**Overhead parallel pick robot with its own floor frame**

**Who needs it and why**
- Packing plants still lift light, sealed, flat-topped packs off a belt by hand. Many of their ceilings cannot carry a robot.
- We want a delta-type parallel robot that stands on the floor over the belt and picks, turns and boxes these packs.

**What it must do**
- Payload 3 kg.
- Working space 1,000 mm across and 250 mm high, starting just over the belt.
- 120 picks a minute with 0.5 kg packs: 25 mm up, 305 mm across, 25 mm down and back, with 0.1 s in each cycle for grip and release. Heavier packs may run slower.
- Turn a pack half a turn either way, within 2 degrees.
- Return to a taught point within 0.1 mm.
- After a stop, or a loss of power or air, the arms stay up and the pack stays held.

**What it must fit**
- Belt 580 mm over the floor, on a conveyor 1,100 mm wide that runs straight through.
- Footprint at most 2.1 by 1.8 m, height at most 2.4 m.
- No single lift over 300 kg at the customer's site.
- Tool flange ISO 9409-1-50-4-M6.
- Our existing cabinet: 200 V three-phase, 11.6 kW of motors in all, 24 V. Air at 6 bar.
- Dry hall, guarded cell, no washdown.

**Business**
- 60 robots a year.
- Build cost at most 25,000 euros without the cabinet. Any special tooling must pay for itself within a year.
- We machine, weld, print and assemble in house. Regular suppliers do castings, forgings, sheet metal, extrusions, mouldings, gears, composites, surface treatment and drive components.

---

## What half a second asks for

At 120 picks a minute, each way gets 0.2 s after grip and release. Over 355 mm that takes 4 × 0.355 / 0.2² = 36 m/s², or 3.6 g, and a peak of 3.6 m/s. I design for 5 g.

The packs are sealed and flat, so an 80 mm suction cup of 170 N holds them. With a factor of 2 and friction of 0.5, a 0.5 kg pack at 5 g sideways needs 2 × 0.5 × (9.8 + 49/0.5) = 108 N. At 3 kg the cup allows only 0.9 g sideways, so the controller must set acceleration by load.

## Turning the pack with no motor in flight

| Option | At the brief's limits | Verdict |
|---|---|---|
| Three arms, telescopic shaft from above | Shaft grows from 715 to 1,086 mm and swings 35 degrees | Sliding joint and two universal joints wear over the packs; needs a fourth motor anyway |
| Three arms, motor on the platform | Each added kilogram costs 49 N at 5 g | Flexing motor cable and more moving mass |
| Four arms, platform split into two sliding plates | Half a turn from 69 mm of slide | Chosen: the fourth motor also shares the load |

Two neighbouring arms carry the upper plate, the other two the lower. The plates slide along the diagonal between the arms on a 15 mm profile rail with two preloaded carriages. A rack on the upper plate turns a pinion on the tool spindle in the lower one.

The pinion has 44 teeth of module 1, so 1 mm gives 2.6 degrees. At the top centre of the working space the reducers' backlash leaves about 0.4 mm between the plates, or 1.1 degrees. A 22-tooth pinion would double that and miss the 2 degrees. Stroke is 72 mm each way, with a damper at each end.

## Reach against joint tilt

The shoulders sit 295 mm from the centre, the arms are 430 mm and the rods 950 mm. At the rim, half a turn shifts the upper plate another 49 mm, so a rod leans asin(549/950) = 35 degrees sideways. The wide-angle rod ends allow 39. Rods of 850 mm would need 40.

The working space takes the arms from about 33 degrees above level to 82 below; their range is 34 and 83. Closed rod ends swing less than spring-held cups, but cannot pop apart in a collision. Left-hand threads at the upper ends let the rod itself set its length.

## Torque at each shoulder

Platform, pack and half the rods come to about 7.1 kg, or 348 N at 5 g. Two arms share it.

- Load: 174 N / tan 39° × 0.43 m = 92 N m.
- Rotor: about 0.005 kg m² × 15² × 93 rad/s² = 105 N m.
- Arm and rods: about 20 N m.

That is some 220 N m with the platform centred, and the weights add 10 to 15. A 2.9 kW servo motor (18.6 N m rated, 45 peak) through a 15:1 planetary reducer at 95% gives 265 N m rated and 641 peak, at 600 deg/s. Centred, the cycle peaks near 385 deg/s, which a 25:1 reducer would not reach at rated speed.

The reducer's own output bearings carry the arm. The arm is 30 mm thick with 7 mm flanges and an 8 mm web, cut by six windows. At the first window, peak torque gives about 26 MPa, so stiffness matters more than strength.

## Stops and zero

Arms tied to one platform cannot search for home singly. Multi-turn absolute encoders keep their place, an 8 mm pin through the arm into the bracket sets zero, and a switch checks one edge.

Each shoulder has two 16 kN dampers. The larger couple, 16 kN × 0.106 m = 1,700 N m, stays under the reducer's 1,900 N m emergency rating. An arm at rated speed, with rated torque still on, brings an estimated 225 J against the damper's 238 J emergency rating. Under 6% to spare on an estimate proves nothing: the energy at both stops must be worked out from weighed parts, and if it comes out higher, dampers chosen that absorb more at no more than 17.9 kN, where the couple reaches the reducer's 1,900 N m.

## A frame the arms can swing past

The frame is 80 × 4 mm square tube, turned 45 degrees to the arms. Unturned, an arm raised 25 degrees would put its elbow at 685 mm, level with the top rail's underside, and the rail's inner face is at 675 mm. The conveyor passes between the low rails and under the high ones.

The head bolts under four welded pads, with shims for levelling. It therefore travels separately from the frame.

## Pieces and processes at 60 a year

The cost limit rules out tooling except for the bracket, at 240 a year. Milled from solid, each would start as 232 × 230 × 160 mm, or 23 kg, of aluminium. The dry hall lets the drives stay uncovered.

| Pieces | Material | Process and what it asks |
|---|---|---|
| Posts, rails, links, stubs | S235 | Sawn stock tube, welded; links and stubs mitred |
| Feet, pads, caps, socket plate | S235 | Laser-cut flat plate |
| Base plate | 6061, 30 mm | Milled; drives and head screws on one datum |
| Drive bracket | A356 | Sand cast: 1.2 degree draft, 5 mm fillets, then machined faces |
| Upper arm, upper plate, rail beam | 7075 | Milled; corner radii for the cutter |
| Lower plate, stop block | 6061 | Milled |
| Hubs, rod fittings, joint bars, spindle and its housing | 7075 | Turned, then drilled or milled |
| Plugs, bushes, tool plate, cup stem | 6061 | Turned |
| Elbow pin | Stainless 303 | Turned |
| Pinion; rack | 42CrMo4; C45 | Hobbed; milled |
| Junction box; lid | PA12; acrylic | Printed; laser-cut |
| Rack posts | 7075 | Milled |
| Shims; switch tabs | Stainless 304; S235 | Laser-cut flat sheet |
| Junction board | FR4 | Etched |

Motors, reducers, rod ends, rail, dampers, ejector, cup and cut carbon tubes are bought. A 28 × 25 mm carbon tube weighs 158 g; the same tube in aluminium would weigh 275 g.

## Air and cables

Two 6 mm hoses coil below the base and follow two rods to the spindle housing. Two O-rings there make a rotary passage into the hollow spindle. A latching valve and a non-return valve keep the vacuum. Motor cables run over one stub to a socket plate. At each end of the cables, power, brake and encoder connectors differ in size, so no plug there fits a socket of another kind.

## Order of assembly and service

1. Weld the frame, drill the pads in line, paint.
2. Build each drive on the bench: bracket, reducer, motor, stops, arm.
3. Bolt four drives under the base; hoist the head by four eye bolts, screw it to the pads, slide in the shims and level.
4. Build the platform; push the rack into mesh before tightening it.
5. Bond the rods in one jig and set equal lengths.
6. Hang rods and platform, connect air and cables, pin the arms level and set zero.

A rod comes off with two screws, once any hose ties on it are cut, and the cup with one thread.

## Check against the brief

| Target | Verdict |
|---|---|
| 3 kg payload | Met for a pack gripped at its centre: 165 N of the cup's 170 N at 0.9 g sideways. The friction of 0.5 is assumed; measure it on the packs and set the acceleration by it |
| Working space 1,000 × 250 mm | Met, with about 1 degree spare at each arm limit |
| 120 picks a minute | To be tested, including motor heating at the rim, and grip and release through the hoses in 0.1 s |
| Half a turn | Met: 187 degrees each way |
| Heading within 2 degrees | To be tested, and at risk: the reducers alone give about 1.1 at the top centre and about 1.9 at the low rim, which leaves almost nothing for flex. The flex must be worked out; if the total passes 2, this too calls for the backlash-free reducers of the next row |
| Repeat within 0.1 mm | Missed until a test proves it, and at risk: 1 arcmin is 0.125 mm at the elbow. At the centre the weights hold the teeth on one flank with 10 to 15 N m, but on a far arm at the low rim they hardly do, so the test must include points there. If it fails, reducers and motors must change together: backlash-free reducers mostly start near 30:1, which gives only 300 deg/s at 1,500 rpm. The cycle's 385 deg/s would take 1,925 rpm, so a faster motor within the same 2.9 kW has to be worked out with them. The model below still has the 15:1 reducers and their motors |
| Arms and pack held | Brakes and valves fitted; holding time to be tested |
| Belt and conveyor | Met: 1,230 mm between the feet |
| Footprint, height | Met: 1,900 × 1,630 mm, 2,162 mm |
| Lifts under 300 kg | Met by estimate: head 200 kg, frame about 245 kg |
| Tool flange | Met: four M6 on a 50 mm circle, 31.5 mm centring bore, 6 mm pin |
| Supply | Met: 4 × 2.9 = 11.6 kW, 200 V; brakes, switches and valves on 24 V, ejector on 6 bar |
| Cost, tooling | Not costed; stock material, bought drives and a single pattern serve it. Before release, prices must be added up against the 25,000 euros, and the pattern set against the milling it saves on 240 brackets |

One trade-off I accept, and two points that stay open:

- The light, open arms let the cup sag an estimated 0.1 to 0.2 mm at the centre and 1.6 to 2.5 mm at the rim. Repeatability is not absolute accuracy.
- The dampers suit rated speed, not the motor's top speed. The servo drives must therefore hold each motor to its rated 1,500 rpm by a monitored limit, which still leaves 600 deg/s at the shoulder, and cut the torque once an arm leaves its range. Neither is in the model yet, and the buyer has still to be asked whether the existing cabinet's drives can do both. Left on at its peak, the torque would raise the damper's 225 J to 225 + (641 − 265) × 0.022 / 0.106 = 303 J, over its 238 J; a test stop at the limit's trip speed must show that the cut comes in time.
- At the loaded rim, the rod ends pass the upper plate's tips by an estimated 0.6 mm. Either a measurement under load confirms that gap, or the tips are cut back further.

One need I do not accept as it stands: room for the rods in an upward overrun is missed. Even at rated speed the damper may use its full 22 mm, which at 106 mm from the shoulder carries the arm 12 degrees on, to about 47 above level. Off centre, a rod can then touch pad, stub or switch tab, and the bracket's outer corner is cut for 46 degrees only. It has to be worked out which platform positions such an overrun can reach, and from them new places for stubs, pads, their screws and the switches, and a new cut for that corner. The model below has none of this yet, and it cannot be released until this is settled and the test stop and every test named in the table have passed.

design.py (build123d, millimetres) builds the pieces and their assembly, and ends with product, the parts list, where each made piece names the folder of its shop programs. Its other words: bodies: what moves as one, the first standing still; joins: how the copies of a body hold; joints: a tree, each at 0 in the pose drawn; stops: copies that meet at the end of a range; loops: pins that close a linkage; couples: gears, screws, belts and cables; cables: drawn only; order: each copy with the way it comes from, and how far; show: about six seconds of the product at work; yearly: how many are made in a year; spec: the ratings, loads, sizes and flows of such a product; drives: what moves each axis; tools: tool points with their payload. Part 1 of 4:

FILE: design.py
"""Four-arm parallel pick robot with open drives, in its floor frame."""
import math

from build123d import *


# ---- axes and links
SHOULDER_Z = 1750  # over the floor
SHOULDER_R = 295
ARM_L = 430
ROD_L = 950
ROD_GAP = 105  # between the two balls of a pair
PLATFORM_R = 125
LIFT = 3
SWING_UP, SWING_DOWN = 34, 83  # from level; the working space needs 33.2 and 82.1
BALL_TILT = 39  # leaves room at the rim for the arms' twist under load
STROKE = 72  # of one platform plate along the other, each way to its buffers; half a turn of the tool takes 69
MODULE, PINION_TEETH = 1, 44  # the rack and pinion that turn the tool
PITCH_R = MODULE * PINION_TEETH / 2
TURN_PER_MM = math.degrees(1 / PITCH_R)
FIRST_RATIO, SECOND_RATIO = 3, 5
ELBOW_R = SHOULDER_R + ARM_L * math.cos(math.radians(LIFT))
ELBOW_Z = SHOULDER_Z + ARM_L * math.sin(math.radians(LIFT))
LEAN = math.degrees(math.asin((ELBOW_R - PLATFORM_R) / ROD_L))
PLATFORM_Z = ELBOW_Z - ROD_L * math.cos(math.radians(LEAN))

# ---- shop sizes
LEAD_IN = 0.5
PILOT_PLAY = 0.04  # comes off the spigot
PRESS = 0.02  # holes for dowels, bushes and bearing rings are so much under size
REAM_RUN = 2  # drilled beyond the reamer
PITCH = {3: 0.5, 4: 0.7, 5: 0.8, 6: 1, 8: 1.25, 10: 1.5, 12: 1.75, 16: 2}
TAP_DRILL = {3: 2.5, 4: 3.3, 5: 4.2, 6: 5, 8: 6.8, 10: 8.5, 12: 10.2, 16: 14}
CLEAR = {3: 3.4, 4: 4.5, 5: 5.5, 6: 6.6, 8: 9, 12: 13.5, 16: 17.5}
COUNTERBORE = {3: (6, 4), 4: (8, 4.5), 5: (10, 5.5), 8: (14, 9), 12: (20, 13)}  # across, deep
SCREW_HEAD = {3: (5.5, 2.5), 4: (7, 3), 5: (8.5, 4), 6: (10, 5), 8: (13, 6), 12: (18, 10), 16: (24, 14)}  # ISO 4762: across, key
HEX_NUT = {8: (13, 4), 12: (18, 6), 16: (24, 14.8)}  # across flats, high: ISO 4035, but ISO 4032 for M16
FINE = 1.5  # pitch of the M12 to M32 fine threads

# ---- drive bracket: x toward the robot's middle, y up, z along the shoulder axis from the arm's middle plane
BRACKET_FACE, BRACKET_SEAT, BRACKET_FLOOR, BRACKET_END = 30, 55, 57, 190
BRACKET_HALF, BRACKET_INNER = 116, 98
BRACKET_BOTTOM, BRACKET_TOP, BRACKET_ROOF = -105, 125, 103
GUSSET_FOOT, GUSSET_TIP = 62, 60  # z where the slope starts, y where it ends
BRACKET_DRAFT, BRACKET_CORNER, BRACKET_FILLET = 1.2, 16, 5
BRACKET_NOSE = (-46, 16)  # the outer corner is cut from x on the bottom to y on the side; the rod passes it with the arm 46 degrees up
GUSSET_END = 0  # y where the outer gusset stops over that corner
BRACKET_SPOT = 182  # faced for the reducer's flange
BRACKET_SCREWS = [(x, z) for x in (-75, 0, 75) for z in (75, 165)]
BRACKET_DOWELS = [(-75, 120), (75, 120)]
BRACKET_DOWEL, DOWEL_L = 8, 24
BRACKET_SLOT_L, BRACKET_SLOT_DEEP = 11, 13  # in the base, the inner dowel finds a hole and the outer one a slot in line with it
MASTER_R, MASTER_D, MASTER_DEEP = 108, BRACKET_DOWEL, 12  # a pin through arm and bracket sets the encoder's zero, with the arm level

# ---- shoulder stops, x and y as for the bracket. The arm's edge meets one damper 83.7 degrees down and its tail the other 34.7 degrees up.
# Each damper stops an arm with its drive, rods, platform and load from rated speed, with rated torque still on.
STOP_X, STOP_Y, STOP_T, STOP_CORNER = (82, 134), (-116, -50), 52, 26
STOP_DOWN_Y, STOP_UP_X = -95, 106
STOP_HOLES, STOP_DOWELS = [(92, -80), (92, -60)], [(92, STOP_DOWN_Y), (STOP_UP_X, -70)]  # a dowel lies in line with each damper
STOP_DOWEL_HOLE = 8.1  # both dowels take the damper's blow, so both holes are round, with room for their spacing
DAMPER, DAMPER_TAP = (50, 45, 8), 18  # across, long, screw
DAMPER_BULGE = 64  # across at full stroke, for which the bracket's face leaves room
DAMPER_Z = BRACKET_FACE - DAMPER_BULGE / 2

# ---- planetary reducer, frame 140 with flange output, z as for the bracket
OUTPUT_FACE, OUTPUT_D, OUTPUT_END = 15, 100, 68
OUTPUT_PILOT, OUTPUT_PILOT_DEEP = 40, 8
OUTPUT_PCD, OUTPUT_SCREWS, OUTPUT_TAP = 80, 8, 18
REDUCER_NOSE, REDUCER_PILOT, REDUCER_FLANGE, REDUCER_FLANGE_END = 22, 140, 179, 71
REDUCER_PCD, REDUCER_SCREWS = 164, 8
REDUCER_D, REDUCER_END, RING_D = 132, 124, 108
OUTPUT_SEAL_D, OUTPUT_SEAL_W = 120, 12
OUTPUT_BEARING_D, OUTPUT_BEARING_W, OUTPUT_BEARING_Z = 125, 13, (36, 52)
MESH_GAP = 0.4  # the teeth are left off
SECOND_SUN, FIRST_SUN = RING_D / (SECOND_RATIO - 1), RING_D / (FIRST_RATIO - 1)
SECOND_Z, SECOND_W, SECOND_PIN = 69, 24, 16
FIRST_Z, FIRST_W, FIRST_PIN = 103, 16, 10
CARRIER_Z, CARRIER_D = 95, 100
INPUT_D, INPUT_BEARING_D, INPUT_BEARING_W, INPUT_BEARING_Z = 50, 80, 16, 128
CLAMP_D, CLAMP_Z, CLAMP_SLIT, CLAMP_SCREW_AT, ACCESS_D = 72, (150, 168), 2, (-26, -10, 159), 12
ADAPTER_Z, MOTOR_Z = 171, 188

# ---- servo motor, z from its flange face: 180 square, pilot 114.3, holes on 200, shaft 35 x 79
MOTOR_SQUARE, MOTOR_CORNER, MOTOR_FLANGE_T = 180, 18, 18
MOTOR_PILOT, MOTOR_PILOT_H, MOTOR_PCD = 114.3, 3.2, 200
MOTOR_SHAFT, MOTOR_SHAFT_L, MOTOR_KEY = 35, 79, (10, 8, 50)
MOTOR_WAIST, MOTOR_WAIST_CORNER, MOTOR_FRAME_L = 176, 22, 114
BELL_D, BELL_END, BELL_EDGE, BELL_PCD, BELL_SCREW = 172, 204, 10, 138, (5, 8)
RIB_Z, RIB_COUNT, RIB_STEP, RIB_GROOVE = (148, 192), 10, 6, (4, 3)
ENCODER_D, ENCODER_END, CAP_END, ENCODER_WALL = 100, 224, 237, 4
TERMINAL_W, TERMINAL_TOP, TERMINAL_Z = 72, 120, (92, 190)
POWER_Z, BRAKE_PLUG_Z, ENCODER_PLUG_Z, ENCODER_PLUG_Y = 127, 175, 214, 66
POWER_THREAD, SIGNAL_THREAD, BRAKE_THREAD, SOCKET_H = 35, 14, 12, 12  # no plug fits the socket of another
POWER_PITCH = 1.411  # 1 3/8-18 UNEF, of shell size 22
POWER_PLUG_D, POWER_PLUG_H, POWER_OUTLET_Z, POWER_OUTLET_L, POWER_OUTLET_D = 42, 80, 52, 42, 26
SIGNAL_PLUG_D, BRAKE_PLUG_D, SIGNAL_PLUG_H = 19, 17, 50
STATOR_D, STATOR_BORE, STATOR_Z, COIL_OVERHANG = 160, 96, (36, 98), 12
FRONT_BEARING, REAR_BEARING = (40, 80, 18, 2), (30, 62, 16, 114)  # 6208 and 6206: bore, outside, width, z
BRAKE_D, BRAKE_Z, BRAKE_DISC_D, BRAKE_DISC_Z = 152, (132, 194), 120, (142, 150)
SEAM, BELL_SEAM_Z, TERMINAL_LID = 0.8, 140, 8
COVER_FLANGE, COVER_FLANGE_T, COVER_PCD, COVER_SCREW = 124, 3, 112, (4, 8)
FLANK_SCREW_AT, FLANK_TAP = (-MOTOR_SQUARE / 2, -36, 9), 10
CODE_DISC_D, CODE_DISC_Z, ENCODER_BOARD_Z = 56, 209, 216

# ---- home switch: it sees the arm's flag from 17 degrees up to the stop, and checks the absolute encoder at that edge
SWITCH_AT, SWITCH_D, SWITCH_L, SWITCH_GAP = (-146, 84), 8, 50, 1.5  # over the flag and clear of the rod
TAB_L, TAB_W, TAB_T, TAB_CORNER = 68, 34, 3, 6
TAB_SCREWS = [(44, -9), (44, 9)]  # from the switch
CLIP_AT, CLIP_W, CLIP_T, CLIP_REACH = (58, 174), 10, 1.2, 10  # holds the lead to the bracket's side, at y and z

# ---- upper arm: x along it, z through it
ARM_T, ARM_ROOT, ARM_TIP = 30, 50, 20  # thickness, radii at its ends
ARM_FLANGE, ARM_WEB, POCKET_X, POCKET_CORNER = 7, 8, (61, 398), 7
WINDOW_X, WINDOW_PITCH, WINDOW_W, WINDOW_COUNT, WINDOW_RIM, WINDOW_CORNER = 83, 47, 30, 6, 18, 3.5
FLAG_X = (161, 176)  # one rung keeps its full thickness on the switch's side
TAIL_TURN, TAIL_L, TAIL_W, TAIL_FILLET, TAIL_CORNER = 138, 127, 32, 12, 6  # meets the upper stop
HUB_D, HUB_T, HUB_SPIGOT, HUB_BORE = 98, 5, 36, 28
PIN_SEAT, PIN_COLLAR, PIN_COLLAR_T, PIN_FLATS, PIN_THREAD, PIN_END = 17, 24, 6, 21, 16, 14
PIN_THREAD_Z, PIN_RELIEF = (-32, -15), (13.6, 3)

# ---- rods: z from the ball's centre. The upper end has a left-hand thread, so that turning the tube sets the length
BALL_D, BALL_NECK, BALL_W, BALL_BORE = 22.2, 11, 26, 8
EYE_D, EYE_W, EYE_L, EYE_THREAD, EYE_TAP = 30, 8, 50, 12, 22
EYE_NECK, EYE_SHANK, EYE_HEX, EYE_HEX_L = 10, 17, 19, 7
PIN_HALF, PIN_TAP = (ROD_GAP - BALL_W) / 2, 17
STUD_Z, SLEEVE_Z, SLEEVE_END, SLEEVE_D, SLEEVE_FLATS = 32, 60, 95, 34, 31
STUD_RELIEF = (9.4, 3)
TUBE_D, TUBE_BORE, TUBE_Z, GLUE_GAP = 28, 25, 68, 0.1
CROSS_Z, BUSH_D, BUSH_L = 82, 14, 10
PLUG_L = 20  # bears the cross screw's squeeze inside the tube
LEFT_MARK = (33, 66, 67.1)  # groove that tells the left-hand fitting: diameter, from, to

# ---- platform: z from the level of its balls, x along its slide, at 45 degrees to the arms. The right and rear arms carry the upper plate with
# the carriages and the rack, the left and front arms the lower plate with the rail and the pinion
SLIDE_TURN = -45
BAR_D, BAR_HALF, BAR_CONE, BAR_T = 34, 28, 18, 24
BAR_PATTERN = (14, 24)  # four screws, across and along the bar, hold it by friction against the couple of its two rods
BAR_DOWEL, PLATE_DOWEL = 7, 4  # the dowels' half spacing and size
PLATE_SLOT_L, PLATE_SLOT_DEEP = 6, 7  # in plates and beam, one dowel or pilot finds a hole and the other dowel a slot in line with it
UPPER_Z = BAR_T / 2
UPPER_HALF, UPPER_W, UPPER_T, UPPER_CORNER = 139, 38, 16, 6
UPPER_TIP = 9  # the corners over the joint bars let the tilted rod ends pass
UPPER_PAD_X, UPPER_PAD_Y, CARRIAGE_SEAT = 52, (-18, 58), 3  # over the carriages, which lie against a shoulder
UPPER_HOLES_R, UPPER_HOLE = (55, 85), 14
LOWER_HALF, LOWER_W, DISH_D, DISH_FILLET = 152, 56, 76, 20
DISH_Z, DISH_T, LOWER_END_Z, LOWER_BLEND = -56, 12, -32, 20
LOWER_TOP_SLOPE, LOWER_UNDER_SLOPE = (50, 104), (54, 106)  # where each slope starts and ends
# Miniature profile rail 15 with two long, preloaded carriages. 3 kg at 5 g tips them with 73 N m and rolls them with 40 N m; they bear 540 and 147.
RAIL_L, RAIL_W, RAIL_H, RAIL_WAIST, RAIL_PITCH, RAIL_SCREWS, RAIL_HOLE, RAIL_SINK = 292, 15, 10, 12.6, 40, 8, 3.5, 4.5
CARRIAGE_L, CARRIAGE_BLOCK, CARRIAGE_W, CARRIAGE_TOP, CARRIAGE_GAP, CARRIAGE_SCREWS, CARRIAGE_TAP, CARRIAGE_X = 58.8, 43.4, 32, 16, 4, 25, 4, 30
RAIL_Z = UPPER_Z + CARRIAGE_SEAT - CARRIAGE_TOP
BEAM_W, BEAM_T, BEAM_SHOULDER, BEAM_BORE, BEAM_CORNER = 26, 13, 1.5, 26, 3.2
LUG_W, LUG_Y, LUG_TOP = 12, (17, 42), 9  # stands on the beam between the two buffers
BUFFER, BUFFER_Y = (21, 18, 5), 31  # across, long, screw
RACK_POST_T, RACK_POST_W, RACK_POST_SCREW, RACK_POST_TAP, RACK_TAP = 14, 24, 7, 10.5, 7.6
RACK_W, RACK_T, RACK_GAPS, RACK_PLAY = 12, 8, 58, 1  # its teeth run on through the buffers' stroke
PRESSURE_ANGLE, BACKLASH, PINION_HUB, PINION_HUB_L = 20, 0.04, 24, 10  # the rack is pushed into mesh before its screws are tightened
DRUM_D, DRUM_TOP, DRUM_PILOT, DRUM_FOOT, DRUM_RECESS = 72, RAIL_Z - BEAM_T, 40, 2, 48
DRUM_PCD, DRUM_TAP, DRUM_TURN = 60, 11, -170
BEAM_SCREW_ANGLES, BEAM_DOWEL_ANGLES = (15, 165, 235, 305), (195, 345)
LOWER_BEARING, UPPER_BEARING, UPPER_BEARING_Z = (20, 32, 7), (17, 30, 7), -36  # 6804 and 6903
LOWER_RINGS, UPPER_RINGS = (23.8, 28), (21.2, 26)  # outside of the inner ring, inside of the outer ring
# The spindle steps down from its flange, so that the lower bearing and both seals pass over smaller diameters only.
SPINDLE_SHOULDER, SEAL_LAND, SPINDLE_NECK, SPINDLE_TOP, SPINDLE_PIN = 23.5, 19, 14, -3, 4
SPINDLE_WAIST, WAIST_Z, WAIST_L, RAMP_ANGLE = 17.5, -48, 5, 20  # the cross hole opens in it, below the seals' lips
DRUM_BORE, SEAL_Z, SEAL_GROOVE, SEAL_CORD = 19.4, (-40.5, -55.5), (22.4, 2.5), 2
PORT_Z, PORT_SEAT, PORT_SPOT, PORT_BORE, CHAMBER = -45, 35, 16, 3, (26, 9)
LOCK_NUT_D, LOCK_NUT_H = 28, 5  # M17 x 1
AIR_BORE, AIR_CROSS = 6, 4
# Tool flange: ISO 9409-1-50-4-M6
FLANGE_D, FLANGE_Z, FLANGE_T, FLANGE_PCD, FLANGE_PILOT, FLANGE_RECESS, FLANGE_DOWEL = 63, -84, 12, 50, 31.5, 7, 6
TOOL_D, TOOL_T, TOOL_PILOT_H, TOOL_GROOVE, TOOL_SEAL = 66, 12, 6.5, (29.1, 2), (29, 1.5)
TOOL_DOWEL_HOLE = 6.1  # the pilot centres the tool and the dowel only clocks it
TOMMY_D, TOMMY_DEEP = 6, 8  # a pin spanner holds the spindle here while stem or screws are turned
STEM_D, STEM_L, STEM_THREAD, STEM_THREAD_L, STEM_RELIEF, STEM_FLATS, STEM_FLAT_L = 32, 64, 14, 18, (11.6, 3), 30, 12
STEM_SEAL, STEM_SEAT = (11, 2), 14.8  # the O-ring lies in the thread's relief
CUP_THREAD, CUP_PITCH, CUP_TAP, CUP_DRILL = 13.16, 1.337, 12, 11.8  # G1/4
CUP_D, CUP_H, CUP_NECK, CUP_WALL, CUP_POST, CUP_HOLLOW, CUP_HEX, CUP_HEX_H, CUP_THREAD_L = 80, 32, 9, 4, 12, 15, 17, 6, 9.5
TOOL_Z = FLANGE_Z - TOOL_T - STEM_L - CUP_HEX_H - CUP_H
HOSE_D, ELBOW_BODY, ELBOW_AXIS, ELBOW_REACH, ELBOW_HEX = 6, 12.8, 13, 21, 8
TIE_W, TIE_T = 3.6, 1.2
TIE_Z = ((260, 320), (150, 200))

# ---- base plate: four legs in a pinwheel; x along a leg, y toward its motor
BASE_T, BASE_Z = 30, SHOULDER_Z + BRACKET_TOP
LEG_Y, LEG_END, LEG_CORNER, BASE_FILLET = (BRACKET_FACE, 255), 505, 28, 12
ROD_CORNER = 65  # the leg's corner on the arm's side lets the rod pass
LIFTING_AT, LIFTING_THREAD = (215, 215), 12  # for four eye bolts DIN 580 of 340 kg each, which hoist the head of 200 kg and come out once it hangs
HOSE_GLAND_X, HOSE_GLAND_TAP = (-80, -50), 12  # the hoses pass down through the plate, each gripped by a gland
HANGER_SCREWS, HANGER_DOWEL_AT, HANGER_DOWEL = [(470, 100), (470, 220)], (456, 160), 12
HANGER_HOLE, HANGER_SLOT_L, HANGER_LEAD_IN, HANGER_DOWEL_L, HANGER_DOWEL_IN = 12.1, 18, 1, 40, 14  # one dowel finds a hole and the other a slot in line with it
BASE_TOP = BASE_Z + BASE_T
SHIM_T, SHIM_X, SHIM_Y = 2, (442, 492), (82, 240)  # changed for thicker or thinner ones to level the base under the welded pads

# ---- junction box, ejector and earth point on top of the base
BOX_AT, BOX_L, BOX_W, BOX_H, BOX_WALL, BOX_CORNER, LID_T = (-20, 185), 150, 90, 30, 3, 6, 3
BOX_EAR, BOX_EAR_W, BOX_EAR_T = 84, 18, 5
LID_SCREWS, BOX_POST = (136, 76), 12
BOARD_L, BOARD_W, BOARD_T, BOARD_Y, BOARD_Z, BOARD_SCREWS, BOARD_HOLE, BOARD_POST = 120, 60, 1.6, 6, 11, (80, 50), 3.2, 7
GLAND_X, GLAND_Z, GLAND_THREAD, GLAND_HOLE, GLAND_NUT, HEADER_Y = (-50, -30, -10, 10, 30, 50), 16, 12, 12.4, (15, 3), -20
TAPPING_D, TAPPING_L, TAPPING_PILOT = 2.9, 9.5, 2.2
EJECTOR_AT, EJECTOR_L, EJECTOR_W, EJECTOR_H, EJECTOR_SCREWS, EJECTOR_FOOT = (-165, 20), 90, 44, 34, 60, 4
EJECTOR_PORT_Y, EJECTOR_PORT_Z, EJECTOR_PORT_L = 11, 20, 12
MOUNT_L, MOUNT_W, MOUNT_H, MOUNT_FOOT, MOUNT_SLOT = 20, 15, 10, 2.5, (5, 6.6, 8.4)  # for cable ties; the slot: wide, from, to
MOUNT_Y, STACK_H = 222, 43  # behind each power plug; top of a motor's three cables
EARTH_AT, LUG_T, LUG_L, LOCK_WASHER = (50, -195), 1, 26, (6.4, 11, 0.7)

# ---- floor frame of square tube: u and v lie at 45 degrees to the arms
FRAME_TUBE, FRAME_WALL, FRAME_CORNER = 80, 4, 8
FRAME_U, FRAME_V, FRAME_TURN = 715, 850, 45
PAD_T = 25
TOP_RAIL_Z, GUARD_RAIL_Z, LOW_RAIL_Z = BASE_TOP + SHIM_T + PAD_T + FRAME_TUBE / 2, 1110, 675
BELT_Z = 580  # the cell's conveyor stands on the floor, between the low rails and under the guard rails
FRAME_TOP = TOP_RAIL_Z + FRAME_TUBE / 2
FOOT_W, FOOT_T, FOOT_HOLES, FOOT_HOLE, FOOT_CORNER = 200, 12, 150, 18, 10
CAP_T, CAP_W = 4, 76
PAD_X, PAD_Y, PAD_CORNERS = (440, 600), (74, 270), (60, 42)  # edge and corner on the arm's side stand back from the rod
STUB_X, STUB_Y, KNEE_X = 476, 150, 672
KNEE_OUT = (KNEE_X + STUB_Y) * math.cos(math.radians(FRAME_TURN))
LINK_L = (FRAME_U - FRAME_TUBE / 2 - KNEE_OUT, FRAME_V - FRAME_TUBE / 2 - KNEE_OUT)
PANEL_W, PANEL_H, PANEL_T, PANEL_CORNER = 240, 150, 8, 10
PANEL_POWER = [(x, 50) for x in (-72, -24, 24, 72)]
PANEL_BRAKE = [(x, 92) for x in (-64, -32, 0, 32, 64)]  # the first is for switches and valves
PANEL_ENCODER = [(x, 126) for x in (-64, -32, 0, 32, 64)]  # the first is for air
PANEL_EARTH, CABINET_EARTH = (-106, 108), (106, 108)
SIGNAL_SOCKET, BRAKE_SOCKET = (16, 19, 34), (12, 15, 34)  # thread, across flats, length behind the plate
POWER_SOCKET, POWER_CUTOUT, POWER_FLANGE, POWER_SCREWS, POWER_NOSE = (32, 42), 35.5, (41.3, 3.2), 31.75, 19  # MIL-DTL-5015 shell size 22; its backshell: across, long
POWER_CABLE, ENCODER_CABLE, TRUNK_CABLE, BRAKE_CABLE, SWITCH_CABLE, AIR_TUBE = 14, 7, 6, 5, 4, 8
BUNDLE_H, BUNDLE_TIES, STRAP_W, STRAP_T = 35, (45, 70), 9, 1.8  # on the front link, from its knee

UP, DOWN = (Align.CENTER, Align.CENTER, Align.MIN), (Align.CENTER, Align.CENTER, Align.MAX)


def polar(r, angle):
    return r * math.cos(math.radians(angle)), r * math.sin(math.radians(angle))


def circle_of(pcd, count, start=0):
    return [polar(pcd / 2, start + 360 * k / count) for k in range(count)]


def turned(points, *angles):
    return [tuple(Vector(x, y).rotate(Axis.Z, angle))[:2] for angle in angles for x, y in points]


def corners_of(length, width):
    return [(x * length / 2, y * width / 2) for x in (-1, 1) for y in (-1, 1)]


def chamfered(corners):
    """Corners (diameter, z) of a round piece's outline; a third number chamfers that corner."""
    out = []
    for k, (d, z, *size) in enumerate(corners):
        for other in (corners[k - 1], corners[(k + 1) % len(corners)]) if size else ():
            share = size[0] / math.hypot((other[0] - d) / 2, other[1] - z)
            out.append((d + (other[0] - d) * share, z + (other[1] - z) * share))
        out += [] if size else [(d, z)]
    return out


def half_section(corners):
    with BuildSketch(Plane.XZ) as section:
        with BuildLine():
            Polyline([(d / 2, z) for d, z in chamfered(corners)], close=True)
        make_face()
    return section.sketch


def outline(corners):
    with BuildSketch() as shape:
        with BuildLine():
            Polyline(corners, close=True)
        make_face()
    return shape.sketch


def ring(bore, outside, z0, z1, edge=LEAD_IN):
    with BuildPart() as part:
        revolve(half_section([(bore, z0, edge), (outside, z0, edge), (outside, z1, edge), (bore, z1, edge)]), Axis.Z)
    return part.part


def stepped_hole(*steps, point=False):
    """What a hole takes away, down from z = 0: (diameter, depth) for each step, and the drill's point."""
    corners, top = [(0, 0)], 0
    for d, depth in steps:
        corners += [(d, -top), (d, -depth)]
        top = depth
    with BuildPart() as hole:
        revolve(half_section(corners + [(0, -top - point * drill_point(steps[-1][0]))]), Axis.Z)
    return hole.part


def drill_point(d):
    return d / 2 / math.tan(math.radians(70))


def tap_drill_depth(d, depth):
    return depth + 3 * PITCH[d]


def tapped_hole(d, depth):
    return stepped_hole((d, depth), (TAP_DRILL[d], tap_drill_depth(d, depth)), point=True)


def reamed_hole(d, depth, press=0):
    return stepped_hole((d - press, depth), (d - 0.2, depth + REAM_RUN), point=True)


def screw_hole(d, through):
    return stepped_hole(COUNTERBORE[d], (CLEAR[d], through))


def facing(origin, way):
    return Plane(origin, z_dir=way).location


def span(x, y):
    """The rectangle between two x and two y."""
    return outline([(x[0], y[0]), (x[1], y[0]), (x[1], y[1]), (x[0], y[1])])


# ==== floor frame

def frame_tube(length, start_mitre=0, end_mitre=0):
    """Square tube along x from 0; a mitre lengthens its -y side at the end and at the start alike."""
    with BuildPart() as tube:
        with BuildSketch(Plane.YZ.offset(-FRAME_TUBE)):
            RectangleRounded(FRAME_TUBE, FRAME_TUBE, FRAME_CORNER)
            RectangleRounded(FRAME_TUBE - 2 * FRAME_WALL, FRAME_TUBE - 2 * FRAME_WALL, FRAME_CORNER - FRAME_WALL, mode=Mode.SUBTRACT)
        extrude(amount=length + 2 * FRAME_TUBE)
        split(bisect_by=Plane((0, 0, 0), z_dir=(*polar(1, -start_mitre), 0)), keep=Keep.TOP)
        split(bisect_by=Plane((length, 0, 0), z_dir=(*polar(1, end_mitre), 0)), keep=Keep.BOTTOM)
    return tube.part


POST_L, SHORT_RAIL_L, LONG_RAIL_L = FRAME_TOP - FOOT_T, 2 * FRAME_U - FRAME_TUBE, 2 * FRAME_V - FRAME_TUBE
STUB_L, MITRE = KNEE_X - STUB_X, FRAME_TURN / 2


def make_post():
    return frame_tube(POST_L)


def make_short_rail():
    return frame_tube(SHORT_RAIL_L)


def make_long_rail():
    return frame_tube(LONG_RAIL_L)


def make_stub():
    return frame_tube(STUB_L, end_mitre=MITRE)


def make_short_link():
    return frame_tube(LINK_L[0], start_mitre=MITRE)


def make_long_link():
    return frame_tube(LINK_L[1], start_mitre=MITRE)


def make_foot():
    with BuildPart() as foot:
        with BuildSketch():
            RectangleRounded(FOOT_W, FOOT_W, FOOT_CORNER)
            with Locations(corners_of(FOOT_HOLES, FOOT_HOLES)):  # for M16 floor anchors
                Circle(FOOT_HOLE / 2, mode=Mode.SUBTRACT)
            Circle(FOOT_HOLE / 2, mode=Mode.SUBTRACT)  # vents the post
        extrude(amount=FOOT_T)
    return foot.part


def make_tube_cap():
    with BuildPart() as cap:
        with BuildSketch():
            RectangleRounded(CAP_W, CAP_W, FRAME_CORNER - (FRAME_TUBE - CAP_W) / 2)
        extrude(amount=CAP_T)
    return cap.part


def pad_outline():
    with BuildSketch() as shape:
        with Locations((PAD_X[0], PAD_Y[0])):
            Rectangle(PAD_X[1] - PAD_X[0], PAD_Y[1] - PAD_Y[0], align=Align.MIN)
        for corner, size in zip(shape.vertices().group_by(Axis.X)[-1].sort_by(Axis.Y), PAD_CORNERS):
            chamfer(shape.vertices().sort_by_distance(corner)[0], size)
    return shape.sketch


def make_hanger_pad():
    with BuildPart() as pad:
        extrude(pad_outline(), PAD_T, dir=(0, 0, 1))
        with Locations(HANGER_SCREWS):  # tapped M16
            Hole(16 / 2)
        with Locations(HANGER_DOWEL_AT):
            Hole((HANGER_DOWEL - PRESS) / 2)
    return pad.part


def make_pad_shim():
    with BuildPart() as shim:
        with BuildSketch():
            with Locations((SHIM_X[0], SHIM_Y[0])):
                Rectangle(SHIM_X[1] - SHIM_X[0], SHIM_Y[1] - SHIM_Y[0], align=Align.MIN)
            for places, d in ((HANGER_SCREWS, CLEAR[16]), ([HANGER_DOWEL_AT], CLEAR[HANGER_DOWEL])):  # slots: it slides out past loosened screws
                with Locations(places):
                    Circle(d / 2, mode=Mode.SUBTRACT)
                    Rectangle(SHIM_X[1] - SHIM_X[0], d, align=(Align.MAX, Align.CENTER), mode=Mode.SUBTRACT)
        extrude(amount=SHIM_T)
    return shim.part


POWER_HOLES = corners_of(POWER_SCREWS, POWER_SCREWS)
PANEL_M3 = [(x + dx, y + dy) for x, y in PANEL_POWER for dx, dy in POWER_HOLES]
PANEL_SIGNAL = PANEL_BRAKE[:1] + PANEL_ENCODER


def make_socket_plate():
    with BuildPart() as plate:
        with BuildSketch() as shape:
            Rectangle(PANEL_W, PANEL_H, align=(Align.CENTER, Align.MIN))
            fillet(shape.vertices().group_by(Axis.Y)[-1], PANEL_CORNER)
        extrude(amount=PANEL_T)
        with Locations(PANEL_POWER):
            Hole(POWER_CUTOUT / 2)
        with Locations(PANEL_M3):  # tapped M3
            Hole(3 / 2)
        with Locations(PANEL_SIGNAL):  # tapped M16 x 1.5
            Hole(SIGNAL_SOCKET[0] / 2)
        with Locations(PANEL_BRAKE[1:]):  # tapped M12 x 1.5
            Hole(BRAKE_SOCKET[0] / 2)
        with Locations(PANEL_EARTH, CABINET_EARTH):  # tapped M6
            Hole(6 / 2)
    return plate.part


# ==== base

def on_legs(points, legs=range(4)):
    return turned(points, *[90 * k for k in legs])


BASE_BRACKET_SCREWS = on_legs([(SHOULDER_R - x, z) for x, z in BRACKET_SCREWS])
BASE_BRACKET_DOWELS = on_legs([(SHOULDER_R - x, z) for x, z in BRACKET_DOWELS])
BASE_DOWEL_SLOTS, BASE_DOWEL_HOLES = BASE_BRACKET_DOWELS[0::2], BASE_BRACKET_DOWELS[1::2]
BASE_HANGER_SCREWS, BASE_HANGER_DOWELS = on_legs(HANGER_SCREWS), on_legs([HANGER_DOWEL_AT], (0, 2))
UNIT_HOLES = [(BOX_AT[0] + s * BOX_EAR, BOX_AT[1]) for s in (-1, 1)] + [(EJECTOR_AT[0], EJECTOR_AT[1] + s * EJECTOR_SCREWS / 2) for s in (-1, 1)]
HOSE_HOLES = [(x, EJECTOR_AT[1] + s * EJECTOR_PORT_Y) for x, s in zip(HOSE_GLAND_X, (-1, 1))]
LIFTING_HOLES = on_legs([LIFTING_AT])
BASE_M4, BASE_TAP = UNIT_HOLES + on_legs([(SHOULDER_R, MOUNT_Y)]), 12


def base_outline():
    near, far = LEG_Y
    leg = [(far, near), (LEG_END - ROD_CORNER, near), (LEG_END, near + ROD_CORNER), (LEG_END, far - LEG_CORNER), (LEG_END - LEG_CORNER, far)]
    with BuildSketch() as shape:
        add(outline(on_legs(leg)))
        fillet(shape.vertices().sort_by_distance((0, 0, 0))[:4], BASE_FILLET)
    return shape.sketch


def dowel_slot(at, hole, length, width):
    """The slot for a pair's second dowel; it points at the first one's hole."""
    with BuildSketch() as shape:
        with Locations(at):
            SlotOverall(length, width, rotation=math.degrees(math.atan2(at[1] - hole[1], at[0] - hole[0])))
    return shape.sketch


def hanger_slot():
    return dowel_slot(BASE_HANGER_DOWELS[1], BASE_HANGER_DOWELS[0], HANGER_SLOT_L, HANGER_HOLE)


def bracket_slots():
    return [dowel_slot(at, hole, BRACKET_SLOT_L, BRACKET_DOWEL) for at, hole in zip(BASE_DOWEL_SLOTS, BASE_DOWEL_HOLES)]


def make_base_plate():
    with BuildPart() as plate:
        extrude(base_outline(), BASE_T, dir=(0, 0, 1))
        extrude(hanger_slot(), BASE_T, dir=(0, 0, 1), mode=Mode.SUBTRACT)
        with Locations(BASE_HANGER_DOWELS[0]):
            Hole(HANGER_HOLE / 2)
        chamfer([edge for wire in plate.faces().sort_by(Axis.Z)[-1].inner_wires() for edge in wire.edges()], HANGER_LEAD_IN)
        with Locations([facing((x, y, 0), (0, 0, -1)) for x, y in HOSE_HOLES]):  # tapped M12 x 1.5
            add(stepped_hole((GLAND_THREAD, HOSE_GLAND_TAP), (GLAND_THREAD - FINE, BASE_T)), mode=Mode.SUBTRACT)
        with Locations((0, 0, BASE_T)):
            with Locations(BASE_BRACKET_SCREWS):
                add(screw_hole(12, BASE_T), mode=Mode.SUBTRACT)
            with Locations(BASE_M4):
                add(tapped_hole(4, BASE_TAP), mode=Mode.SUBTRACT)
            with Locations(EARTH_AT):
                add(tapped_hole(6, BASE_TAP), mode=Mode.SUBTRACT)
        with Locations(BASE_DOWEL_HOLES):
            Hole(BRACKET_DOWEL / 2)
        for slot in bracket_slots():
            extrude(slot, BRACKET_SLOT_DEEP, dir=(0, 0, 1), mode=Mode.SUBTRACT)
        with Locations(BASE_HANGER_SCREWS):
            Hole(CLEAR[16] / 2)
        with Locations(LIFTING_HOLES):  # tapped M12
            Hole(LIFTING_THREAD / 2)
    return plate.part


# ==== drive bracket

REDUCER_HOLES = circle_of(REDUCER_PCD, REDUCER_SCREWS, 180 / REDUCER_SCREWS)
TAB_HOLES = [(SWITCH_AT[0] + x, SWITCH_AT[1] + y) for x, y in TAB_SCREWS]
TAB_TAP, CLIP_TAP, STOP_DRILL = 11, 9, BRACKET_FLOOR + BRACKET_FILLET - BRACKET_FACE
MASTER_AT = polar(MASTER_R, 180 - TAIL_TURN)
CLIP_SEAT = Pos((CLIP_AT[1] - BRACKET_FACE) * math.tan(math.radians(BRACKET_DRAFT)) - BRACKET_HALF, *CLIP_AT) * Rot(0, BRACKET_DRAFT - 90, 0)
DAMPER_SEATS = [facing((STOP_X[0], STOP_DOWN_Y, DAMPER_Z), (-1, 0, 0)), facing((STOP_UP_X, STOP_Y[1], DAMPER_Z), (0, 1, 0))]


def bracket_casting(face_stock=0.0, top_stock=0.0):
    """The bracket as it leaves the sand, drawn along z from its flat face; the stock is for the two machined faces."""
    slope, start, rise = math.tan(math.radians(BRACKET_DRAFT)), BRACKET_FACE - face_stock, BRACKET_END - BRACKET_FACE
    with BuildPart() as casting:
        for z in (start, BRACKET_END):
            lean = (z - BRACKET_FACE) * slope
            side, bottom, top = BRACKET_HALF - lean, BRACKET_BOTTOM + lean, BRACKET_TOP + (top_stock + rise * slope - lean if top_stock else 0)
            with BuildSketch(Plane.XY.offset(z)):
                add(outline([(-side, top), (-side, BRACKET_NOSE[1] + lean), (BRACKET_NOSE[0] + lean, bottom), (side - BRACKET_CORNER, bottom), (side, bottom + BRACKET_CORNER), (side, top)]))
        loft()
        with BuildSketch(Plane.YZ):  # the slope of the gussets
            with BuildLine():
                Polyline((BRACKET_BOTTOM, GUSSET_FOOT), (GUSSET_TIP, BRACKET_END), (BRACKET_BOTTOM, BRACKET_END), close=True)
            make_face()
        extrude(amount=2 * BRACKET_HALF, both=True, mode=Mode.SUBTRACT)
        for x, y in (((-BRACKET_INNER, BRACKET_INNER), BRACKET_ROOF), ((-2 * BRACKET_HALF, 0), GUSSET_END)):  # for reducer and motor, and the end of the outer gusset
            with BuildPart(mode=Mode.SUBTRACT) as room:
                extrude(Pos(0, 0, BRACKET_FLOOR) * span(x, (-2 * BRACKET_HALF, y)), BRACKET_END, taper=-BRACKET_DRAFT)
                fillet(room.edges().filter_by_position(Axis.Z, 0, BRACKET_END), BRACKET_FILLET)
    return casting.part


def make_drive_bracket():
    with BuildPart() as bracket:
        add(bracket_casting())
        Hole(REDUCER_PILOT / 2)
        with Locations((0, 0, BRACKET_SEAT)):
            Cylinder(BRACKET_SPOT / 2, BRACKET_FILLET, align=UP, mode=Mode.SUBTRACT)
        chamfer(bracket.edges().filter_by(GeomType.CIRCLE).filter_by(lambda e: abs(e.radius - REDUCER_PILOT / 2) < 0.01), LEAD_IN)
        for places, hole in ((REDUCER_HOLES, screw_hole(8, BRACKET_FLOOR - BRACKET_FACE)), (STOP_HOLES, stepped_hole((12, STOP_DRILL))),  # tapped M12, through
                             (STOP_DOWELS, reamed_hole(BRACKET_DOWEL, DOWEL_L / 2, PRESS)), (TAB_HOLES, tapped_hole(4, TAB_TAP)), ([MASTER_AT], reamed_hole(MASTER_D, MASTER_DEEP))):
            with Locations([facing((x, y, BRACKET_FACE), (0, 0, -1)) for x, y in places]):
                add(hole, mode=Mode.SUBTRACT)
        with Locations(CLIP_SEAT):
            add(tapped_hole(4, CLIP_TAP), mode=Mode.SUBTRACT)
        with Locations([facing((x, BRACKET_TOP, z), (0, 1, 0)) for x, z in BRACKET_SCREWS]):  # tapped M12, through
            add(stepped_hole((12, BRACKET_TOP - BRACKET_ROOF + 1)), mode=Mode.SUBTRACT)
        with Locations([facing((x, BRACKET_TOP, z), (0, 1, 0)) for x, z in BRACKET_DOWELS]):
            add(stepped_hole((BRACKET_DOWEL - PRESS, BRACKET_TOP - BRACKET_ROOF + 1)), mode=Mode.SUBTRACT)
    return bracket.part


def make_switch_tab():
    with BuildPart() as tab:
        with BuildSketch():
            with Locations((TAB_SCREWS[0][0] + 2 * 4, 0)):
                RectangleRounded(TAB_L, TAB_W, TAB_CORNER, align=(Align.MAX, Align.CENTER))
            Circle(CLEAR[SWITCH_D] / 2, mode=Mode.SUBTRACT)
            with Locations(TAB_SCREWS):
                Circle(CLEAR[4] / 2, mode=Mode.SUBTRACT)
        extrude(amount=TAB_T)
    return tab.part


def make_home_switch():
    with BuildPart() as switch:
        revolve(half_section([(0, 0), (SWITCH_D, 0, LEAD_IN), (SWITCH_D, SWITCH_L, LEAD_IN), (0, SWITCH_L)]), Axis.Z)
    return switch.part


def make_lead_clip():
    """Its loop lies along x, beside the screw."""
    loop = SWITCH_CABLE / 2 + 0.1 + CLIP_T
    with BuildPart() as clip:
        extrude(span((-CLIP_W / 2, CLIP_W / 2), (-CLIP_W / 2, CLIP_REACH)), 2 * CLIP_T)
        Hole(CLEAR[4] / 2)
        with Locations(facing((0, CLIP_REACH, loop), (1, 0, 0))):
            Cylinder(loop, CLIP_W)
            Cylinder(loop - CLIP_T, CLIP_W, mode=Mode.SUBTRACT)
    return clip.part


def stop_outline():
    with BuildSketch() as shape:
        add(span(STOP_X, STOP_Y))
        chamfer(shape.vertices().sort_by_distance((0, 0, 0))[-1], STOP_CORNER)
    return shape.sketch


def make_stop_block():
    with BuildPart() as block:
        extrude(Pos(0, 0, BRACKET_FACE - STOP_T) * stop_outline(), STOP_T)
        with Locations(STOP_HOLES):
            Hole(CLEAR[12] / 2)
        with Locations([(x, y, BRACKET_FACE) for x, y in STOP_DOWELS]):
            add(reamed_hole(STOP_DOWEL_HOLE, DOWEL_L / 2 + 1), mode=Mode.SUBTRACT)
        with Locations(DAMPER_SEATS):
            add(tapped_hole(DAMPER[2], DAMPER_TAP), mode=Mode.SUBTRACT)
    return block.part


def make_damper(d, length, screw):
    """A hollow barrel of elastomer that bulges as it gives; its floor is half as thick as its screw."""
    end, bore, hole = 0.38 * d, SCREW_HEAD[screw][0] / 2 + 1, CLEAR[screw] / 2
    with BuildPart() as damper:
        with BuildSketch(Plane.XZ):
            with BuildLine():
                Polyline((end, length), (bore, length), (bore, screw / 2), (hole, screw / 2), (hole, 0), (end, 0))
                ThreePointArc((end, 0), (d / 2, length / 2), (end, length))
            make_face()
        revolve(axis=Axis.Z)
    return damper.part


# ==== reducer, bought

OUTPUT_HOLES = circle_of(OUTPUT_PCD, OUTPUT_SCREWS, 180 / OUTPUT_SCREWS)
OUTPUT_DOWEL_AT = (OUTPUT_PCD / 2, 0)
SECOND_PLANETS, FIRST_PLANETS = circle_of((RING_D + SECOND_SUN) / 2, 3), circle_of((RING_D + FIRST_SUN) / 2, 3, 60)
MOTOR_HOLES, BELL_HOLES, COVER_HOLES = (circle_of(pcd, 4, 45) for pcd in (MOTOR_PCD, BELL_PCD, COVER_PCD))
ACCESS_SEAT = math.sqrt((REDUCER_D / 2) ** 2 - (CLAMP_SCREW_AT[0] + ACCESS_D / 2) ** 2) + CLAMP_SCREW_AT[1] - ACCESS_D + 0.5


def make_reducer_housing():
    pilot, bearings_end = REDUCER_PILOT - PILOT_PLAY, OUTPUT_BEARING_Z[1] + OUTPUT_BEARING_W
    with BuildPart() as housing:
        revolve(half_section([
            (OUTPUT_SEAL_D, REDUCER_NOSE), (pilot, REDUCER_NOSE, 1), (pilot, BRACKET_SEAT), (REDUCER_FLANGE, BRACKET_SEAT, 1), (REDUCER_FLANGE, REDUCER_FLANGE_END, 1),
            (REDUCER_D, REDUCER_FLANGE_END), (REDUCER_D, REDUCER_END, 1), (RING_D, REDUCER_END), (RING_D, bearings_end), (OUTPUT_BEARING_D, bearings_end),
            (OUTPUT_BEARING_D, OUTPUT_BEARING_Z[0]), (OUTPUT_SEAL_D, OUTPUT_BEARING_Z[0])]), Axis.Z)
        with Locations(REDUCER_HOLES):
            Hole(8 / 2)
    return housing.part


def make_output_carrier():
    with BuildPart() as carrier:
        revolve(half_section([
            (0, OUTPUT_FACE + OUTPUT_PILOT_DEEP), (OUTPUT_PILOT, OUTPUT_FACE + OUTPUT_PILOT_DEEP), (OUTPUT_PILOT, OUTPUT_FACE, LEAD_IN),
            (OUTPUT_D - PILOT_PLAY, OUTPUT_FACE, 1), (OUTPUT_D - PILOT_PLAY, OUTPUT_END), (0, OUTPUT_END)]), Axis.Z)
        with Locations([(x, y, OUTPUT_END) for x, y in SECOND_PLANETS]):
            Cylinder(SECOND_PIN / 2, SECOND_Z + SECOND_W - OUTPUT_END, align=UP)
        with Locations([facing((x, y, OUTPUT_FACE), (0, 0, -1)) for x, y in OUTPUT_HOLES]):
            add(tapped_hole(8, OUTPUT_TAP), mode=Mode.SUBTRACT)
        with Locations((*OUTPUT_DOWEL_AT, OUTPUT_FACE)):  # 8 H7: the arm's dowel slides in, so that no press loads the bearings
            Cylinder(BRACKET_DOWEL / 2, DOWEL_L / 2 + 1, align=UP, mode=Mode.SUBTRACT)
    return carrier.part


def make_output_bearing():
    return ring(OUTPUT_D, OUTPUT_BEARING_D, 0, OUTPUT_BEARING_W, 1)


def make_output_seal():
    with BuildPart() as seal:
        add(ring(OUTPUT_D - 2, OUTPUT_SEAL_D + 0.4, 0, OUTPUT_SEAL_W))
        add(ring(OUTPUT_D + 5, OUTPUT_SEAL_D - 5, 3, OUTPUT_SEAL_W + 1), mode=Mode.SUBTRACT)  # behind the lip
    return seal.part


def make_second_planet():
    return ring(SECOND_PIN, (RING_D - SECOND_SUN) / 2 - MESH_GAP, 0, SECOND_W)


def make_first_planet():
    return ring(FIRST_PIN, (RING_D - FIRST_SUN) / 2 - MESH_GAP, 0, FIRST_W)


def make_middle_carrier():
    with BuildPart() as carrier:
        revolve(half_section([(0, SECOND_Z), (SECOND_SUN, SECOND_Z, LEAD_IN), (SECOND_SUN, CARRIER_Z), (CARRIER_D, CARRIER_Z), (CARRIER_D, FIRST_Z - 1), (0, FIRST_Z - 1)]), Axis.Z)
        with Locations([(x, y, FIRST_Z - 1) for x, y in FIRST_PLANETS]):
            Cylinder(FIRST_PIN / 2, FIRST_W + 1, align=UP)
    return carrier.part


def make_input_sun():
    tip, (key_w, key_h, key_l) = MOTOR_Z - MOTOR_SHAFT_L, MOTOR_KEY
    with BuildPart() as sun:
        revolve(half_section([
            (0, FIRST_Z), (FIRST_SUN, FIRST_Z, LEAD_IN), (FIRST_SUN, INPUT_BEARING_Z), (INPUT_D - PILOT_PLAY, INPUT_BEARING_Z), (INPUT_D - PILOT_PLAY, CLAMP_Z[0]),
            (CLAMP_D, CLAMP_Z[0], 1), (CLAMP_D, CLAMP_Z[1], 1), (MOTOR_SHAFT, CLAMP_Z[1], 1), (MOTOR_SHAFT, tip - 2), (0, tip - 2)]), Axis.Z)
        with Locations((MOTOR_SHAFT / 2, 0, tip)):  # keyway
            Box(key_h, key_w, MOTOR_SHAFT_L, align=UP, mode=Mode.SUBTRACT)
        with Locations((0, 0, INPUT_BEARING_Z + INPUT_BEARING_W)):  # slit of the clamping hub
            Box(CLAMP_D, CLAMP_SLIT, MOTOR_SHAFT_L, align=(Align.MAX, Align.CENTER, Align.MIN), mode=Mode.SUBTRACT)
        with Locations(facing(CLAMP_SCREW_AT, (0, -1, 0))):
            Cylinder(ACCESS_D / 2 - 0.5, CLAMP_D, align=UP, mode=Mode.SUBTRACT)
            add(stepped_hole((CLEAR[6], -CLAMP_SCREW_AT[1]), (6, CLAMP_D)), mode=Mode.SUBTRACT)
    return sun.part


def make_input_housing():
    seat_end = INPUT_BEARING_Z + INPUT_BEARING_W
    with BuildPart() as housing:
        revolve(half_section([
            (INPUT_BEARING_D, REDUCER_END), (REDUCER_D, REDUCER_END, 1), (REDUCER_D, ADAPTER_Z), (RING_D, ADAPTER_Z), (RING_D, seat_end + 3),
            (CLAMP_D, seat_end + 3), (CLAMP_D, seat_end), (INPUT_BEARING_D, seat_end)]), Axis.Z)
        with Locations(facing(CLAMP_SCREW_AT, (0, -1, 0))):  # for the key to the clamping hub
            Cylinder(ACCESS_D / 2, REDUCER_D, align=UP, mode=Mode.SUBTRACT)
    return housing.part


def make_access_plug():
    with BuildPart() as plug:
        revolve(half_section([(0, 0), (ACCESS_D + 0.08, 0, LEAD_IN), (ACCESS_D + 0.08, ACCESS_D), (ACCESS_D + 3, ACCESS_D), (ACCESS_D + 3, ACCESS_D + 2, LEAD_IN), (0, ACCESS_D + 2)]), Axis.Z)
    return plug.part


def make_input_bearing():
    return ring(INPUT_D, INPUT_BEARING_D, 0, INPUT_BEARING_W, 1)


def cut_square(width, corner):
    with BuildSketch() as shape:
        Rectangle(width, width)
        chamfer(shape.vertices(), corner)
    return shape.sketch


def make_motor_adapter():
    with BuildPart() as adapter:
        extrude(cut_square(MOTOR_SQUARE, MOTOR_CORNER), MOTOR_Z - ADAPTER_Z)
        Hole(RING_D / 2)
        with Locations((0, 0, MOTOR_Z - ADAPTER_Z)):
            Cylinder(MOTOR_PILOT / 2, 2 * MOTOR_PILOT_H, align=DOWN, mode=Mode.SUBTRACT)
        with Locations(MOTOR_HOLES):
            Hole(12 / 2)
    return adapter.part


# ==== servo motor, bought

MOTOR_SOCKETS = [(POWER_THREAD, TERMINAL_TOP, POWER_Z), (BRAKE_THREAD, TERMINAL_TOP, BRAKE_PLUG_Z), (SIGNAL_THREAD, ENCODER_PLUG_Y, ENCODER_PLUG_Z)]

def make_motor_housing():
    front, rear, inner = FRONT_BEARING, REAR_BEARING, ENCODER_D - 2 * ENCODER_WALL
    room = (STATOR_Z[0] - COIL_OVERHANG - 2, STATOR_Z[1] + COIL_OVERHANG + 1)
    with BuildPart() as housing:
        extrude(cut_square(MOTOR_SQUARE, MOTOR_CORNER), MOTOR_FLANGE_T)
        extrude(cut_square(MOTOR_WAIST, MOTOR_WAIST_CORNER), MOTOR_FRAME_L)
        extrude(Pos(0, 0, MOTOR_FRAME_L) * cut_square(MOTOR_SQUARE, MOTOR_CORNER), -MOTOR_FLANGE_T)
        Cylinder((MOTOR_PILOT - PILOT_PLAY) / 2, MOTOR_PILOT_H, align=DOWN)
        with Locations((0, 0, MOTOR_FRAME_L)):
            Cylinder(BELL_D / 2, BELL_END - MOTOR_FRAME_L, align=UP)
        fillet(housing.edges().sort_by(Axis.Z)[-1], BELL_EDGE)
        with Locations((0, 0, BELL_END)):
            Cylinder(ENCODER_D / 2, ENCODER_END - BELL_END, align=UP)
            Cylinder(COVER_FLANGE / 2, COVER_FLANGE_T, align=UP)
        add(ring(BELL_D - 2 * SEAM, BELL_D + 1, BELL_SEAM_Z, BELL_SEAM_Z + SEAM, 0.1), mode=Mode.SUBTRACT)  # between end shield and brake cover
        with BuildSketch(Plane.XY.offset(RIB_Z[0])):  # cooling ribs on both flanks
            for side in (0, 180):
                with PolarLocations(BELL_D / 2, RIB_COUNT, side - RIB_STEP * (RIB_COUNT - 1) / 2, RIB_STEP * RIB_COUNT):
                    Rectangle(2 * RIB_GROOVE[1], RIB_GROOVE[0])
        extrude(amount=RIB_Z[1] - RIB_Z[0], mode=Mode.SUBTRACT)
        with BuildSketch(Plane.XZ.offset(-TERMINAL_TOP)):  # terminal box
            with Locations((0, sum(TERMINAL_Z) / 2)):
                RectangleRounded(TERMINAL_W, TERMINAL_Z[1] - TERMINAL_Z[0], BELL_EDGE)
        extrude(amount=TERMINAL_TOP - STATOR_BORE / 2)
        fillet(housing.edges().group_by(Axis.Y)[-1], ENCODER_WALL)
        with BuildSketch(Plane.XZ.offset(TERMINAL_LID - TERMINAL_TOP)):  # seam of its lid
            with Locations((0, sum(TERMINAL_Z) / 2)):
                Rectangle(MOTOR_SQUARE, MOTOR_SQUARE)
                RectangleRounded(TERMINAL_W - 2 * SEAM, TERMINAL_Z[1] - TERMINAL_Z[0] - 2 * SEAM, BELL_EDGE - SEAM, mode=Mode.SUBTRACT)
        extrude(amount=SEAM, mode=Mode.SUBTRACT)
        for d, y, z in MOTOR_SOCKETS:
            with Locations(facing((0, y, z), (0, 1, 0))):  # sockets
                Cylinder(d / 2, SOCKET_H, align=UP)
                Cylinder(d / 2 + 2, ENCODER_PLUG_Y - inner / 2, align=DOWN)
        revolve(half_section([
            (0, -MOTOR_PILOT_H), (front[0] + 1, -MOTOR_PILOT_H), (front[0] + 1, front[3]), (front[1], front[3]), (front[1], room[0]), (STATOR_D, room[0]), (STATOR_D, room[1]),
            (rear[1], room[1]), (rear[1], rear[3] + rear[2]), (front[0], rear[3] + rear[2]), (front[0], BRAKE_Z[0]), (BRAKE_D, BRAKE_Z[0]), (BRAKE_D, BRAKE_Z[1]),
            (front[0], BRAKE_Z[1]), (front[0], BELL_END), (inner, BELL_END), (inner, ENCODER_END), (0, ENCODER_END)]), Axis.Z, mode=Mode.SUBTRACT)
        with Locations(MOTOR_HOLES):
            Hole(CLEAR[12] / 2)
        with Locations([(x, y, BELL_END) for x, y in BELL_HOLES]):
            Cylinder(BELL_SCREW[0] / 2, BELL_END - BRAKE_Z[1], align=DOWN, mode=Mode.SUBTRACT)
        with Locations([(x, y, BELL_END + COVER_FLANGE_T) for x, y in COVER_HOLES]):
            Cylinder(COVER_SCREW[0] / 2, FLANK_TAP, align=DOWN, mode=Mode.SUBTRACT)
        with Locations(facing(FLANK_SCREW_AT, (-1, 0, 0))):  # for an earth strap
            Cylinder(BELL_SCREW[0] / 2, FLANK_TAP, align=DOWN, mode=Mode.SUBTRACT)
    return housing.part


def make_motor_stator():
    (z0, z1), inner, outer = STATOR_Z, STATOR_BORE + 8, STATOR_D - 14
    with BuildPart() as stator:
        revolve(half_section([
            (STATOR_BORE, z0), (inner, z0), (inner, z0 - COIL_OVERHANG, 4), (outer, z0 - COIL_OVERHANG, 4), (outer, z0), (STATOR_D, z0),
            (STATOR_D, z1), (outer, z1), (outer, z1 + COIL_OVERHANG, 4), (inner, z1 + COIL_OVERHANG, 4), (inner, z1), (STATOR_BORE, z1)]), Axis.Z)
    return stator.part


def make_motor_rotor():
    (z0, z1), (b0, b1), (key_w, key_h, key_l) = STATOR_Z, BRAKE_DISC_Z, MOTOR_KEY
    front, rear, core = FRONT_BEARING[0] - PILOT_PLAY, REAR_BEARING[0] - PILOT_PLAY, STATOR_BORE - 2
    with BuildPart() as rotor:
        revolve(half_section([
            (0, -MOTOR_SHAFT_L), (MOTOR_SHAFT, -MOTOR_SHAFT_L, 1), (MOTOR_SHAFT, -MOTOR_PILOT_H), (front, -MOTOR_PILOT_H), (front, z0), (core, z0), (core, z1), (front, z1),
            (front, REAR_BEARING[3]), (rear, REAR_BEARING[3]), (rear, b0), (BRAKE_DISC_D, b0), (BRAKE_DISC_D, b1), (rear, b1),
            (rear, CODE_DISC_Z), (CODE_DISC_D, CODE_DISC_Z), (CODE_DISC_D, CODE_DISC_Z + 2), (0, CODE_DISC_Z + 2)]), Axis.Z)
        with Locations((MOTOR_SHAFT / 2 - 1, 0, 4 - MOTOR_SHAFT_L)):
            Box(key_h, key_w, key_l, align=UP)
    return rotor.part


def make_front_bearing():
    return ring(*FRONT_BEARING[:2], 0, FRONT_BEARING[2], 1)


def make_rear_bearing():
    return ring(*REAR_BEARING[:2], 0, REAR_BEARING[2], 1)


def make_motor_brake():
    (z0, z1), (b0, b1), bore = BRAKE_Z, BRAKE_DISC_Z, FRONT_BEARING[0]
    with BuildPart() as brake:
        add(ring(bore, BRAKE_D, z0, z1))
        add(ring(bore - 2, BRAKE_DISC_D + 4, b0 - 0.2, b1 + 0.2, 0.1), mode=Mode.SUBTRACT)  # the disc runs between plate and armature
    return brake.part


def make_encoder_board():
    with BuildPart() as board:
        Cylinder(ENCODER_D / 2 - ENCODER_WALL, BOARD_T, align=UP)
        with Locations((0, CODE_DISC_D / 2 - 5)):  # read head
            Box(14, 10, ENCODER_BOARD_Z - CODE_DISC_Z - 3, align=DOWN)
        with Locations((0, 0, BOARD_T)), PolarLocations(CODE_DISC_D / 2, 3):
            Box(12, 12, 2, align=UP)
    return board.part


def make_encoder_cap():
    inner, high = ENCODER_D - 2 * ENCODER_WALL, CAP_END - ENCODER_END
    with BuildPart() as cap:
        Cylinder(ENCODER_D / 2, high, align=UP)
        fillet(cap.edges().sort_by(Axis.Z)[-1], ENCODER_WALL)
        Cylinder(inner / 2, high - ENCODER_WALL, align=UP, mode=Mode.SUBTRACT)
    return cap.part


def make_power_plug():
    with BuildPart() as plug:
        revolve(half_section([(POWER_THREAD, 0), (POWER_PLUG_D, 0, 1), (POWER_PLUG_D, 2 * SOCKET_H, 1), (POWER_PLUG_D - 4, 2 * SOCKET_H), (POWER_PLUG_D - 4, POWER_PLUG_H, 6),
                              (0, POWER_PLUG_H), (0, SOCKET_H), (POWER_THREAD, SOCKET_H)]), Axis.Z)
        with Locations(facing((POWER_OUTLET_L, 0, POWER_OUTLET_Z), (1, 0, 0))):  # cable clamp
            Cylinder(POWER_OUTLET_D / 2, POWER_OUTLET_L, align=DOWN)
            Cylinder(POWER_CABLE / 2 + 0.2, SOCKET_H, align=DOWN, mode=Mode.SUBTRACT)
    return plug.part


def straight_plug(thread, d, cable):
    with BuildPart() as plug:
        revolve(half_section([(thread, 0), (d, 0, 1), (d, SOCKET_H + 4, 1), (d - 3, SOCKET_H + 4), (d - 3, SIGNAL_PLUG_H, 2),
                              (cable + 0.4, SIGNAL_PLUG_H), (cable + 0.4, SIGNAL_PLUG_H - 8), (0, SIGNAL_PLUG_H - 8), (0, SOCKET_H), (thread, SOCKET_H)]), Axis.Z)
    return plug.part


def make_signal_plug():
    return straight_plug(SIGNAL_THREAD, SIGNAL_PLUG_D, ENCODER_CABLE)
